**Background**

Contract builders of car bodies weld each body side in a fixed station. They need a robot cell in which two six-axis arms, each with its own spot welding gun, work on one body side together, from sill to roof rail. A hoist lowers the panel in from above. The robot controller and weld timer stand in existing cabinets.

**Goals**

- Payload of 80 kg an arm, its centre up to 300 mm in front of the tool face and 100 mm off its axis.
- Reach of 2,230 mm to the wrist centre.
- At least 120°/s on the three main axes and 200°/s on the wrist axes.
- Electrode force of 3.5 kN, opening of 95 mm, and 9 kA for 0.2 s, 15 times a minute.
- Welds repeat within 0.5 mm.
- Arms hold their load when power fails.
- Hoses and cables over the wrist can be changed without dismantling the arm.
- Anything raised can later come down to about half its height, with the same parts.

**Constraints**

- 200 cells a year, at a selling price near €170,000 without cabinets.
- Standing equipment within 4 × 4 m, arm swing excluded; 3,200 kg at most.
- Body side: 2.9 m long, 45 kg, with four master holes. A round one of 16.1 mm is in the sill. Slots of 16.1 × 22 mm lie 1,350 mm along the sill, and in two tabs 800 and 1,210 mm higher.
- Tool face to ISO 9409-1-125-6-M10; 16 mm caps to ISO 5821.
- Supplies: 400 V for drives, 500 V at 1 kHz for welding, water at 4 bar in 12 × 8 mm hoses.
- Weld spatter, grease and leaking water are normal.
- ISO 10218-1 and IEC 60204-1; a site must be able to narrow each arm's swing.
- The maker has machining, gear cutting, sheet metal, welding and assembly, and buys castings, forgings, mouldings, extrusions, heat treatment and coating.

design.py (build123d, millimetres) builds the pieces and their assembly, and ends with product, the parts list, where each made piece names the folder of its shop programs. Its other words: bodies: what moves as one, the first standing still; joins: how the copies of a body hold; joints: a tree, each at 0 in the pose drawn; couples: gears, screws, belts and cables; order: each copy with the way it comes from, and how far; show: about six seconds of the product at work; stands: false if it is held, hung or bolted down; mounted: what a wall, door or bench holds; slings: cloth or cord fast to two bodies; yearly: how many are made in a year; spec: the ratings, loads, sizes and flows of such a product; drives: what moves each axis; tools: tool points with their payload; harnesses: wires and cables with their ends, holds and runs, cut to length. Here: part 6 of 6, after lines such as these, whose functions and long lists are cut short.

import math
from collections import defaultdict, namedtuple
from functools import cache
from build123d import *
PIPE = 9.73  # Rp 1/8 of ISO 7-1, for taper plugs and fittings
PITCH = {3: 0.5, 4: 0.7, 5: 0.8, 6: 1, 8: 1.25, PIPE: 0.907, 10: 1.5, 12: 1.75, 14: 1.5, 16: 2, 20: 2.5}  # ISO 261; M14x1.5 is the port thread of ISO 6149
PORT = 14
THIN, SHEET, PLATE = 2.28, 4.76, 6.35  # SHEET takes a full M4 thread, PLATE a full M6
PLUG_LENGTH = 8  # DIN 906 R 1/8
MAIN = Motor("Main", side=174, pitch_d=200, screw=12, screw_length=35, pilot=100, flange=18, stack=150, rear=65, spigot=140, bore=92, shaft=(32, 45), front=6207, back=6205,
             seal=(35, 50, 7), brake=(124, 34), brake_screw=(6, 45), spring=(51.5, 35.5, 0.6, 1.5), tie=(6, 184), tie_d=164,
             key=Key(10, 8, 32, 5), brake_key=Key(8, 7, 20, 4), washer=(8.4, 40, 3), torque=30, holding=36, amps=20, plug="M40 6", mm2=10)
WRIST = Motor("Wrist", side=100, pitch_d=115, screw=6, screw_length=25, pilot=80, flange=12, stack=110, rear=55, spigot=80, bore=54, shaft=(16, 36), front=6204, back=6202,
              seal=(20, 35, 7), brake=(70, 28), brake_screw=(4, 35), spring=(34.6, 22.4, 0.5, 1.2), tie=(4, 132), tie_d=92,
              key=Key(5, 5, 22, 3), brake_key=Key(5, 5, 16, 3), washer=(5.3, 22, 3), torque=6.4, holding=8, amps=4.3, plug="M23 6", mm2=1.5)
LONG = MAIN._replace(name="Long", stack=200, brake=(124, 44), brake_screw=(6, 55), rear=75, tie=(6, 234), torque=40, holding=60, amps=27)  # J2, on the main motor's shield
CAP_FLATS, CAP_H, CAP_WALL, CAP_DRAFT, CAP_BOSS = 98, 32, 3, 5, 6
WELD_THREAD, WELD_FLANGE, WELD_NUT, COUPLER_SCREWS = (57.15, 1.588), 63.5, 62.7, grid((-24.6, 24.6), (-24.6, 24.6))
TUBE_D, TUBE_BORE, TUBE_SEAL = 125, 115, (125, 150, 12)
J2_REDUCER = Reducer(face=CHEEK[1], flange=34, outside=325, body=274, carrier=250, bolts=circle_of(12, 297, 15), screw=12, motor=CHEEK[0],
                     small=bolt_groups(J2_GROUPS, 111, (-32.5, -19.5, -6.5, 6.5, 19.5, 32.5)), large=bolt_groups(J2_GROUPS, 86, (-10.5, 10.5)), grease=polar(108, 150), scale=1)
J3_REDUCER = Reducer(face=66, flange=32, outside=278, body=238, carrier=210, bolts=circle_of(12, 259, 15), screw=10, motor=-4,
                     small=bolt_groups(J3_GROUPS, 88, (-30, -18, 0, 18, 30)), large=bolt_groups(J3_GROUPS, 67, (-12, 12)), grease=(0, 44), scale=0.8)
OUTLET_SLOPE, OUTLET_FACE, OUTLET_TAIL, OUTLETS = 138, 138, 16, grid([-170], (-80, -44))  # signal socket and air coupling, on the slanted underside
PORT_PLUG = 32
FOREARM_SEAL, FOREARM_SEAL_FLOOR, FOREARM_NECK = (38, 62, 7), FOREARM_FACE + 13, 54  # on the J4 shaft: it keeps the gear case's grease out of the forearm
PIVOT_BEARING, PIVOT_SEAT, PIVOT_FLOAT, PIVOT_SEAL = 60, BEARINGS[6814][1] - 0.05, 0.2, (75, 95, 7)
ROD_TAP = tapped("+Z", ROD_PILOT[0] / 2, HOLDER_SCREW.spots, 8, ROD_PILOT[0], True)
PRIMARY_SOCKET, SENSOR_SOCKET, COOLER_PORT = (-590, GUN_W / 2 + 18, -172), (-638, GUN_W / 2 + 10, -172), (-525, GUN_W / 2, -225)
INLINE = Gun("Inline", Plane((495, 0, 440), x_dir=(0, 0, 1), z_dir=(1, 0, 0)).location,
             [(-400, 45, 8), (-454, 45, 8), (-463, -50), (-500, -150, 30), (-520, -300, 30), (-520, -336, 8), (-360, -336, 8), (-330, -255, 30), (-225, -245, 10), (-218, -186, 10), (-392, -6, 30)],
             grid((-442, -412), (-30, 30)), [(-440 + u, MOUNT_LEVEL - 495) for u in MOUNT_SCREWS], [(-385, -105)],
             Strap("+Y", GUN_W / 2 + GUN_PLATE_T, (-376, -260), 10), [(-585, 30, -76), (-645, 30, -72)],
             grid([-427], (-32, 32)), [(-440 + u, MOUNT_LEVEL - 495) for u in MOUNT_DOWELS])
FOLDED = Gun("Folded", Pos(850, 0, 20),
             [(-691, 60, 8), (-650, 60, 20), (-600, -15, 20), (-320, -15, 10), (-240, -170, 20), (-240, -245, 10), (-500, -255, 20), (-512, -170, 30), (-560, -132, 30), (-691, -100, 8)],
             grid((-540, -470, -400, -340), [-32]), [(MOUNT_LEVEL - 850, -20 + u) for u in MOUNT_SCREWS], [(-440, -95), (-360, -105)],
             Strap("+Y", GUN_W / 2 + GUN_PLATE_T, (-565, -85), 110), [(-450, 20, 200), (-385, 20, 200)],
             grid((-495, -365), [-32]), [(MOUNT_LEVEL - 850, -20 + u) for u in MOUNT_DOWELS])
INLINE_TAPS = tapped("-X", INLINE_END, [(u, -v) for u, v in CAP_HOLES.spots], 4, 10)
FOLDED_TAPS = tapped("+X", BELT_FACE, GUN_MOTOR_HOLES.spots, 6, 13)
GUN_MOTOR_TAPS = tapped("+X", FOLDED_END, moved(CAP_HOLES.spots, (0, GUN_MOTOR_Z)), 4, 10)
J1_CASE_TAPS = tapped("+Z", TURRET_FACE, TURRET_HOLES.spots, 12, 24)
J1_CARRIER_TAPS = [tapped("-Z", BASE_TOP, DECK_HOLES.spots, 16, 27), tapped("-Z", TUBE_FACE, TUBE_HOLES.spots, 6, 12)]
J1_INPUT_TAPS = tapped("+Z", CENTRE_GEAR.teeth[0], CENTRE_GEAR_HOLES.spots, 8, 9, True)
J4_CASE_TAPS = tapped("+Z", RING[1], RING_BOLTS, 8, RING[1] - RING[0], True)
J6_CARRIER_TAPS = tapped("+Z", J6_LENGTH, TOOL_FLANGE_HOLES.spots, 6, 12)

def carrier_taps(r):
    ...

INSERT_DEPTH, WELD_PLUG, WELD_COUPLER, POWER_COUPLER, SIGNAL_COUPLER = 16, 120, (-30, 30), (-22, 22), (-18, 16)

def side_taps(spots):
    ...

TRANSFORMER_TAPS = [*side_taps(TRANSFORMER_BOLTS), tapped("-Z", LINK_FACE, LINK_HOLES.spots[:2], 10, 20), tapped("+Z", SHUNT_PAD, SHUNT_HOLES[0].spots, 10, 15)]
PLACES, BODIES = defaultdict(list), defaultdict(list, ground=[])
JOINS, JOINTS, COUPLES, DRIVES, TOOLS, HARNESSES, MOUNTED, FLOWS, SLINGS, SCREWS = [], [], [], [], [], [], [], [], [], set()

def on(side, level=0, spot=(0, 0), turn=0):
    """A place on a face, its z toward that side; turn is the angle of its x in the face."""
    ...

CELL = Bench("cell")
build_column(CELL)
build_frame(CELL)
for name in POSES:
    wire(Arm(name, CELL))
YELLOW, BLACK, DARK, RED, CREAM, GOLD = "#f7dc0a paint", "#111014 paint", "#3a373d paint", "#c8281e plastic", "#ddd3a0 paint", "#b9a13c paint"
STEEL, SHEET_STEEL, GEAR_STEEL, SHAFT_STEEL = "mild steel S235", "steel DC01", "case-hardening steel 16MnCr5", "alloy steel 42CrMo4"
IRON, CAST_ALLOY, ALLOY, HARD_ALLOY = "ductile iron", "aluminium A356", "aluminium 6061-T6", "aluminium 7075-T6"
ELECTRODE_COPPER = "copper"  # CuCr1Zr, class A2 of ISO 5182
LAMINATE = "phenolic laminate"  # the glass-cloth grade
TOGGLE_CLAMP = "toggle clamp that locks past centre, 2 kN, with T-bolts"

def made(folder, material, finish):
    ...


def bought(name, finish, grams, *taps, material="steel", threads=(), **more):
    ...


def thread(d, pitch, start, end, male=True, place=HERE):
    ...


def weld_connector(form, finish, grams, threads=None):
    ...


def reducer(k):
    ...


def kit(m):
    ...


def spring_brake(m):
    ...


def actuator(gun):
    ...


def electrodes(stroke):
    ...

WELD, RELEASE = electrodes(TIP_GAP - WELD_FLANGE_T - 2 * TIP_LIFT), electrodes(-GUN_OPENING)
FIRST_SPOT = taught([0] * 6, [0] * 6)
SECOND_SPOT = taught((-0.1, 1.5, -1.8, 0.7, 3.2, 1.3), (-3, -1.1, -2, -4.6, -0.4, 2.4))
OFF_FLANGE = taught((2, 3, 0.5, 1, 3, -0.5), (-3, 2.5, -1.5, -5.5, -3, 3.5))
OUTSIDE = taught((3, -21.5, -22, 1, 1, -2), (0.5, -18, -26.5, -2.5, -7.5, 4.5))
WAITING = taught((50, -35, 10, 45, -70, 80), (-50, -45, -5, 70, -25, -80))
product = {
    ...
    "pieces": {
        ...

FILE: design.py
        "Cross shaft": made("cross_shaft", SHAFT_STEEL, "steel"),
        "J4 shaft": made("j4_shaft", SHAFT_STEEL, "steel"),
        "J5 shaft": made("j5_shaft", SHAFT_STEEL, "steel"),
        "J6 shaft": made("j6_shaft", "hardened shaft steel", "steel"),
        "Centre gear": made("centre_gear", GEAR_STEEL, "steel"),
        "J1 pinion": made("j1_pinion", GEAR_STEEL, "steel"),
        "J4 pinion": made("j4_pinion", GEAR_STEEL, "steel"),
        "J5 pinion": made("j5_pinion", GEAR_STEEL, "steel"),
        "J6 pinion": made("j6_pinion", GEAR_STEEL, "steel"),
        "J4 wheel": made("j4_wheel", GEAR_STEEL, "steel"),
        "J5 wheel": made("j5_wheel", GEAR_STEEL, "steel"),
        "J6 wheel": made("j6_wheel", GEAR_STEEL, "steel"),
        "Yoke gear": made("yoke_gear", GEAR_STEEL, "steel"),
        "Main front shield": made("main_front_shield", ALLOY, BLACK),
        "Main brake housing": made("main_brake_housing", ALLOY, BLACK),
        "Main motor shaft": made("main_motor_shaft", SHAFT_STEEL, "steel"),
        "Main stator": bought(kit(MAIN), BLACK, 17000),
        "Main rotor": bought(kit(MAIN), "steel", 4700),
        "Main brake": bought(spring_brake(MAIN), "zinc steel", 2400),
        "Main brake hub": bought(spring_brake(MAIN), "steel", 150),
        "Main tie rod": {"bought": "ROD M%dx%d" % MAIN.tie},
        "Main motor seal": bought("shaft seal DIN 3760 A %dx%dx%d" % MAIN.seal, "black rubber", 16, material="rubber FKM"),
        "Main disc spring": bought("disc spring for ball bearings, %gx%gx%g" % MAIN.spring[:3], "blackened steel", 5, material="spring steel", flexible=True),
        "Main end washer": bought("shaft end washer %gx%gx%g" % MAIN.washer, "blackened steel", 28),
        "Wrist front shield": made("wrist_front_shield", ALLOY, BLACK),
        "Wrist brake housing": made("wrist_brake_housing", ALLOY, BLACK),
        "Wrist motor shaft": made("wrist_motor_shaft", SHAFT_STEEL, "steel"),
        "Wrist stator": bought(kit(WRIST), BLACK, 4000),
        "Wrist rotor": bought(kit(WRIST), "steel", 1050),
        "Wrist brake": bought(spring_brake(WRIST), "zinc steel", 620),
        "Wrist brake hub": bought(spring_brake(WRIST), "steel", 50),
        "Wrist tie rod": {"bought": "ROD M%dx%d" % WRIST.tie},
        "Wrist motor seal": bought("shaft seal DIN 3760 A %dx%dx%d" % WRIST.seal, "black rubber", 8, material="rubber FKM"),
        "Wrist disc spring": bought("disc spring for ball bearings, %gx%gx%g" % WRIST.spring[:3], "blackened steel", 2, material="spring steel", flexible=True),
        "Wrist end washer": bought("shaft end washer %gx%gx%g" % WRIST.washer, "blackened steel", 8),
        "Long motor shaft": made("long_motor_shaft", SHAFT_STEEL, "steel"),
        "Long stator": bought(kit(LONG), BLACK, 23000),
        "Long rotor": bought(kit(LONG), "steel", 6600),
        "Long brake housing": made("long_brake_housing", ALLOY, BLACK),
        "Long brake": bought(spring_brake(LONG), "zinc steel", 3200),
        "Long brake hub": bought(spring_brake(LONG), "steel", 190),
        "Long tie rod": {"bought": "ROD M%dx%d" % LONG.tie},
        "Cap gasket": made("cap_gasket", "foam", "black rubber"),
        "Cover gasket": made("cover_gasket", "rubber NBR", "black rubber"),
        "Encoder board": made("encoder_board", "FR4", "green plastic"),
        "Encoder cap": made("encoder_cap", "PBT-GF30 V0", RED),
        "Encoder magnet": {"bought": "MAGNET 6x3"},
        "Magnet holder": made("magnet_holder", "brass C360", "brass"),
        "Encoder socket": bought("M12 panel socket, 8 poles", "nickel", 18, material="brass", threads=[thread(12, 1, 0, -CAP_BOSS)]),
        "J1 reducer case": bought(reducer(1), BLACK, 28000, J1_CASE_TAPS),
        "J1 reducer carrier": bought(reducer(1), "steel", 23000, *J1_CARRIER_TAPS),
        "J1 reducer input": bought(reducer(1), "steel", 3500, J1_INPUT_TAPS),
        "J2 reducer case": bought(reducer(2), BLACK, 14000),
        "J2 reducer carrier": bought(reducer(2), "steel", 36000, *carrier_taps(J2_REDUCER)),
        "J2 reducer input": bought(reducer(2), "steel", 1100),
        "J3 reducer case": bought(reducer(3), BLACK, 10500),
        "J3 reducer carrier": bought(reducer(3), "steel", 22000, *carrier_taps(J3_REDUCER)),
        "J3 reducer input": bought(reducer(3), "steel", 1100),
        "J4 reducer case": bought(reducer(4), BLACK, 2600, J4_CASE_TAPS),
        "J4 reducer carrier": bought(reducer(4), "steel", 3800),
        "J4 reducer input": bought(reducer(4), "steel", 430),
        "J5 reducer case": bought(reducer(5), BLACK, 2600),
        "J5 reducer carrier": bought(reducer(5), "steel", 3800),
        "J5 reducer input": bought(reducer(5), "steel", 800),
        "J6 reducer case": bought(reducer(6), BLACK, 1400),
        "J6 reducer carrier": bought(reducer(6), "steel", 2000, J6_CARRIER_TAPS),
        "J6 reducer input": bought(reducer(6), "steel", 210),
        "Large mitre gear": bought("hardened mitre gear, module 2, 32 teeth, stepped bore 25", "steel", 230),
        "Small mitre gear": bought("case-hardened and ground mitre gear, module 2, 20 teeth, bore 10", "steel", 62),
        "Shaft mitre gear": bought("case-hardened and ground mitre gear, module 2, 20 teeth, bore 12", "steel", 60),
        "J1 O-ring": {"bought": "ORING 295x3"},
        "J2 O-ring": {"bought": "ORING 269x3"},
        "J3 O-ring": {"bought": "ORING 233x3"},
        "Wrist O-ring": {"bought": "ORING 131x3"},
        "Tube O-ring": {"bought": "ORING 124x3"},
        "O-ring 80": {"bought": "ORING 77x2"},
        "O-ring 100": {"bought": "ORING 97x2"},
        "O-ring 116": {"bought": "ORING 113x2"},
        "Tube seal": bought("shaft seal DIN 3760 A %dx%dx%d" % TUBE_SEAL, "black rubber", 95, material="rubber NBR"),
        "Pivot seal": bought("shaft seal DIN 3760 A %dx%dx%d" % PIVOT_SEAL, "black rubber", 35, material="rubber FKM"),
        "Forearm seal": bought("shaft seal DIN 3760 A %dx%dx%d" % FOREARM_SEAL, "black rubber", 25, material="rubber FKM"),
        "Barrel plug": bought("sealing cap 47x7", "black rubber", 15, material="rubber NBR"),
        "Thrust bearing": bought("needle thrust bearing AXK 1226 with two washers AS 1226", "steel", 9),
        "Small shim": bought("shim ring DIN 988 10x16x1", "steel", 1),
        "Large shim": bought("shim ring DIN 988 25x35x1", "steel", 4),
        "Wheel shim": bought("shim ring DIN 988 12x18x1", "steel", 1),
        "Needle bearing": bought("drawn cup needle bearing HK 1210", "steel", 5),
        "Bearing 6001 inner": {"bought": "BEARING 6001"},
        "Bearing 6001 outer": {"bought": "BEARING 6001"},
        "Bearing 6005 inner": {"bought": "BEARING 6005"},
        "Bearing 6005 outer": {"bought": "BEARING 6005"},
        "Bearing 6202 inner": {"bought": "BEARING 6202"},
        "Bearing 6202 outer": {"bought": "BEARING 6202"},
        "Bearing 6204 inner": {"bought": "BEARING 6204"},
        "Bearing 6204 outer": {"bought": "BEARING 6204"},
        "Bearing 6205 inner": {"bought": "BEARING 6205"},
        "Bearing 6205 outer": {"bought": "BEARING 6205"},
        "Bearing 6207 inner": bought("ball bearing 6207-2RS", "steel", 100),
        "Bearing 6207 outer": bought("ball bearing 6207-2RS", "steel", 190),
        "Bearing 6814 inner": bought("ball bearing 6814-2RS C3", "steel", 55),
        "Bearing 6814 outer": bought("ball bearing 6814-2RS C3", "steel", 80),
        "Bearing 6905 inner": bought("ball bearing 6905-2RS", "steel", 16),
        "Bearing 6905 outer": bought("ball bearing 6905-2RS", "steel", 26),
        "Bearing 6910 inner": bought("ball bearing 6910-2RS", "steel", 52),
        "Bearing 6910 outer": bought("ball bearing 6910-2RS", "steel", 80),
        "Key 10x8x32": bought("parallel key DIN 6885 A 10x8x32", "steel", 19),
        "Key 8x7x20": bought("parallel key DIN 6885 A 8x7x20", "steel", 8),
        "Key 5x5x22": bought("parallel key DIN 6885 A 5x5x22", "steel", 4),
        "Key 5x5x16": bought("parallel key DIN 6885 A 5x5x16", "steel", 3),
        "Key 4x4x14": bought("parallel key DIN 6885 A 4x4x14", "steel", 2),
        "Key 4x4x20": bought("parallel key DIN 6885 A 4x4x20", "steel", 2.5),
        "Key 3x3x8": bought("parallel key DIN 6885 A 3x3x8", "steel", 0.5),
        "Nut M4": {"bought": "ISO4032 M4"},
        "Nut M6": {"bought": "ISO4032 M6"},
        "Set screw M5x8": {"bought": "ISO4026 M5x8"},
        "Grease plug": bought("taper pipe plug DIN 906 R 1/8", "blackened steel", 4, threads=[thread(PIPE, PITCH[PIPE], 0, -PLUG_LENGTH)]),
        "Dowel": bought("zirconia dowel pin 10 m6 x 24", "white plastic", 11, material="ceramic"),
        "Dowel pin": bought("dowel pin ISO 8734 6 m6 x 14", "steel", 3),
        "Gun dowel": bought("pull dowel pin ISO 8735 8 m6 x 24", "steel", 8),
        "Arm dowel": bought("pull dowel pin ISO 8735 8 m6 x 55", "steel", 20),
        "Strap": made("strap", SHEET_STEEL, YELLOW),
        "Black strap": made("strap", SHEET_STEEL, BLACK),
        "Connector panel": made("connector_panel", STEEL, DARK),
        "Arm cover": made("arm_cover", SHEET_STEEL, YELLOW),
        "Port cover": made("port_cover", SHEET_STEEL, YELLOW),
        "Port plug": bought("blanking plug M32x1.5", "brass", 110, material="brass", threads=[thread(PORT_PLUG, 1.5, 0, -10)]),
        "Port plug nut": bought("lock nut M32x1.5", "nickel", 12, material="brass", threads=[thread(PORT_PLUG, 1.5, -SHEET, -SHEET - 4, False)]),
        "Side cover": made("side_cover", SHEET_STEEL, DARK),
        "Splash guard": made("splash_guard", SHEET_STEEL, DARK),
        "Forearm guard": made("forearm_guard", SHEET_STEEL, YELLOW),
        "Edge trim": bought("clip-on edge trim with steel core, for sheet to 2.5 mm", "#f7dc0a plastic", 60, material="PVC"),
        "Cable bracket": made("cable_bracket", STEEL, YELLOW),
        "Hood": made("hood", STEEL, YELLOW),
        "Apron": made("apron", STEEL, YELLOW),
        "Arm fender": made("arm_fender", STEEL, YELLOW),
        "Clamp stand": made("clamp_stand", STEEL, YELLOW),
        "Motor guard": made("motor_guard", STEEL, YELLOW),
        "Junction plate": made("junction_plate", STEEL, YELLOW),
        "Loop plate": made("loop_plate", STEEL, YELLOW),
        "Loop angle": made("loop_angle", STEEL, YELLOW),
        "Arch plate": made("arch_plate", STEEL, YELLOW),
        "Tail plate": made("tail_plate", STEEL, YELLOW),
        "Cuff plate": made("cuff_plate", STEEL, YELLOW),
        "Guard post": made("guard_post", ALLOY, YELLOW),
        "Apron post": made("apron_post", ALLOY, YELLOW),
        "Hose plate": made("hose_plate", STEEL, BLACK),
        "Guide post": made("guide_post", ALLOY, BLACK),
        "Hose guide": made("hose_guide", SHEET_STEEL, BLACK),
        "Swivel holder": bought("hinged dress pack holder with swivel ring and bell mouths, nominal width 36", "black plastic", 220, material="PA6"),
        "Hose rail": made("hose_rail", STEEL, BLACK),
        "Hose arm": made("hose_arm", STEEL, BLACK),
        "Water manifold": made("water_manifold", "brass C360", "brass"),
        "Hose fitting": bought("push-in fitting for 12 mm hose, M14x1.5", "nickel", 30, material="brass", threads=[thread(PORT, 1.5, 0, -10)]),
        "Water valve": bought("mini ball valve with hose tail, 22 across flats, M14x1.5", "brass", 260, material="brass", threads=[thread(PORT, 1.5, 0, -12)]),
        "Base connector": bought("modular heavy-duty connector, size 24B, 16 A and 40 A contacts, 690 V, with bulkhead housing, hood and coding pins", "#8a8783 paint", 650, material="aluminium"),
        "Encoder connector": bought("heavy-duty connector, size 24B, 64 signal contacts, with EMC bulkhead housing, hood and coding bushes", "#8a8783 paint", 600, material="aluminium"),
        "Weld coupler": weld_connector("through-bulkhead receptacle", DARK, 260, [thread(*WELD_THREAD, end - math.copysign(14, end), end) for end in WELD_COUPLER]),
        "Weld inlet": weld_connector("box receptacle with pins and solder cups", DARK, 200, [thread(*WELD_THREAD, WELD_COUPLER[1] - 14, WELD_COUPLER[1])]),
        "Supply plug": weld_connector("angled plug with sockets and cable clamp", "nickel", 520),
        "Weld plug": weld_connector("plug with pins, three-hole grommet and clamp", DARK, 380),
        "Weld socket": weld_connector("plug with sockets, three-hole grommet and clamp", "nickel", 380),
        "Power coupler": bought("M23 bulkhead coupler, 5 poles and earth", "nickel", 90, material="brass", threads=[thread(25, 1.5, 0, -12)]),
        "Signal coupler": bought("M12 bulkhead coupler, 8 poles, A-coded", "nickel", 30, material="brass", threads=[thread(16, 1.5, 0, -12)]),
        "Sensor coupler": bought("M12 bulkhead coupler, 5 poles, B-coded", "nickel", 30, material="brass", threads=[thread(16, 1.5, 0, -12)]),
        "Power inlet": bought("M23 panel receptacle with solder cups, 5 poles and earth", "nickel", 70, material="brass", threads=[thread(25, 1.5, 0, -12)]),
        "Signal inlet": bought("M12 panel receptacle with solder cups, 8 poles, A-coded", "nickel", 22, material="brass", threads=[thread(16, 1.5, 0, -12)]),
        "Sensor inlet": bought("M12 panel receptacle with solder cups, 5 poles, B-coded", "nickel", 22, material="brass", threads=[thread(16, 1.5, 0, -12)]),
        "Power coupler nut": bought("lock nut M25x1.5", "nickel", 10, material="brass", threads=[thread(25, 1.5, -SHEET, -SHEET - 4, False)]),
        "Signal coupler nut": bought("lock nut M16x1.5", "nickel", 7, material="brass", threads=[thread(16, 1.5, -SHEET, -SHEET - 4, False)]),
        "Air coupling nut": bought("lock nut M14x1.5", "nickel", 6, material="brass", threads=[thread(PORT, 1.5, -SHEET, -SHEET - 4, False)]),
        "Tool socket": bought("tool signal socket with blind plug, 8 poles", "#77736f paint", 80, material="aluminium", threads=[thread(PORT, 1.5, 0, -OUTLET_TAIL)]),
        "Air coupling": bought("self-sealing air coupling, M14x1.5", "nickel", 90, material="brass", threads=[thread(PORT, 1.5, 0, -OUTLET_TAIL)]),
        "Battery case": bought("battery case for 4 D cells, 6 V, with 0.5 A resettable fuse", "black plastic", 140, material="ABS"),
        "Battery lid": bought("battery case lid with contact springs", "black plastic", 50, material="ABS"),
        "Cell": bought("alkaline cell LR20, 1.5 V", "zinc steel", 140),
        "Insulator": made("insulator", LAMINATE, "#4a3020 plastic"),

        "Insulating bush": bought("flange insulation sleeve with washer for M10, glass epoxy", "#4a3020 plastic", 9, material="FR4"),
        "Washer M10": {"bought": "ISO7089 M10"},
        "Conical washer M8": bought("conical washer DIN 6796 8", "blackened steel", 3),
        "Conical washer M10": bought("conical washer DIN 6796 10", "blackened steel", 6),
        "Gun spacer": made("gun_spacer", ALLOY, BLACK),
        "Gun mount": made("gun_mount", HARD_ALLOY, "aluminium"),
        "Inline gun plate": made("inline_gun_plate", HARD_ALLOY, GOLD),
        "Folded gun plate": made("folded_gun_plate", HARD_ALLOY, "aluminium"),
        "Gun arm": made("gun_arm", HARD_ALLOY, "aluminium"),
        "Arm packer": made("arm_packer", ALLOY, "aluminium"),
        "Current link": made("current_link", "copper", "silver"),
        "Shunt": bought("laminated copper foil shunt, 50 x 15, with pressed and silvered ends", "copper", 2900, material="copper"),
        "Shunt bed": made("shunt_bed", LAMINATE, "#4a3020 plastic"),
        "Clamp bar": made("clamp_bar", "steel C45", "blackened steel"),
        "Moving holder": made("moving_holder", ELECTRODE_COPPER, "copper"),
        "Fixed holder": made("fixed_holder", ELECTRODE_COPPER, "copper"),
        "Long shank": made("long_shank", ELECTRODE_COPPER, "copper"),
        "Long cooling tube": made("long_cooling_tube", "brass C260", "brass"),
        "Short shank": made("short_shank", ELECTRODE_COPPER, "copper"),
        "Short cooling tube": made("short_cooling_tube", "brass C260", "brass"),
        "Gun fitting": bought("push-in fitting for 12 mm hose, R 1/8", "nickel", 24, material="brass", threads=[thread(PIPE, PITCH[PIPE], 0, -PLUG_LENGTH)]),
        "Electrode cap": bought("electrode cap ISO 5821 F1-16-20", "copper", 25, material="copper"),
        "Transformer": bought("water-cooled 1 kHz welding transformer with rectifier, 500 V, 50:1, 90 kVA, with thermostat", CREAM, 17000, *TRANSFORMER_TAPS, material="aluminium",
                              threads=[thread(*WELD_THREAD, -14, 0, place=Pos(*PRIMARY_SOCKET) * on("+Y"))]),
        "Inline actuator": bought(actuator(INLINE), CREAM, 10500, INLINE_TAPS, *side_taps(INLINE.actuator_bolts), material="aluminium"),
        "Inline rod": bought(actuator(INLINE), "chrome", 1500, ROD_TAP),
        "Inline motor cap": bought(actuator(INLINE), RED, 200, material="PBT"),
        "Folded actuator": bought(actuator(FOLDED), CREAM, 8000, FOLDED_TAPS, *side_taps(FOLDED.actuator_bolts), material="aluminium"),
        "Folded rod": bought(actuator(FOLDED), "chrome", 1500, ROD_TAP),
        "Folded motor": bought(actuator(FOLDED), BLACK, 6500, GUN_MOTOR_TAPS),
        "Folded motor cap": bought(actuator(FOLDED), RED, 200, material="PBT"),
        "Frame rail": made("frame_rail", "aluminium 6063-T6", "aluminium"),
        "Frame tie": made("frame_tie", "aluminium 6063-T6", "aluminium"),
        "Frame bar": made("frame_bar", "aluminium 6063-T6", "aluminium"),
        "Frame leg": made("frame_leg", "aluminium 6063-T6", "aluminium"),
        "Frame post": made("frame_post", "aluminium 6063-T6", "aluminium"),
        "Frame mast": made("frame_mast", "aluminium 6063-T6", "aluminium"),
        "Frame arm": made("frame_arm", "aluminium 6063-T6", "aluminium"),
        "Sill rail": made("sill_rail", "aluminium 6063-T6", "aluminium"),
        "Clamp arm": made("clamp_arm", "aluminium 6063-T6", "aluminium"),
        "Profile cap": bought("profile end cap 60x60", "#9a9890 plastic", 20, material="PA6"),
        "Locating pin": bought("hardened locating pin with a tapered nose, 16 g6 on a 10 m6 stem", "steel", 33),
        "Toggle base": bought(TOGGLE_CLAMP, "zinc steel", 170),
        "Toggle arm": bought(TOGGLE_CLAMP, "zinc steel", 120),
        "Frame angle": bought("profile angle clamp 60x60 with T-bolts", "aluminium", 160, material="aluminium"),
        "Frame foot": bought("profile floor clamp with T-bolts", "aluminium", 300, material="aluminium"),
        "Body side": bought("car body side, the workpiece", "#b4b0a4 paint", 45000, prop=True),
        **{"Screw M%dx%d" % size: {"bought": "ISO4762 M%dx%d" % size, "finish": "blackened steel"} for size in sorted(SCREWS)},
    },
    "bodies": dict(BODIES), "joins": JOINS, "joints": JOINTS, "couples": COUPLES, "drives": DRIVES, "tools": TOOLS, "slings": SLINGS, "harnesses": HARNESSES,
    "order": CELL.steps,
    "stands": False, "mounted": MOUNTED,
    "show": [
        {"move": WELD, "seconds": 0.3}, {"move": electrodes(-20), "seconds": 0.3}, {"move": SECOND_SPOT, "seconds": 0.4},
        {"move": WELD, "seconds": 0.4}, {"move": RELEASE, "seconds": 0.7}, {"move": OFF_FLANGE, "seconds": 0.3},
        {"move": OUTSIDE, "seconds": 0.6}, {"move": WAITING, "seconds": 1.1}, {"move": OUTSIDE, "seconds": 1.1},
        {"move": OFF_FLANGE, "seconds": 0.6}, {"move": FIRST_SPOT, "seconds": 0.3}, {"move": electrodes(0), "seconds": 0.6},
    ],
    "spec": {"grams": 2760000, "flows": FLOWS},
}
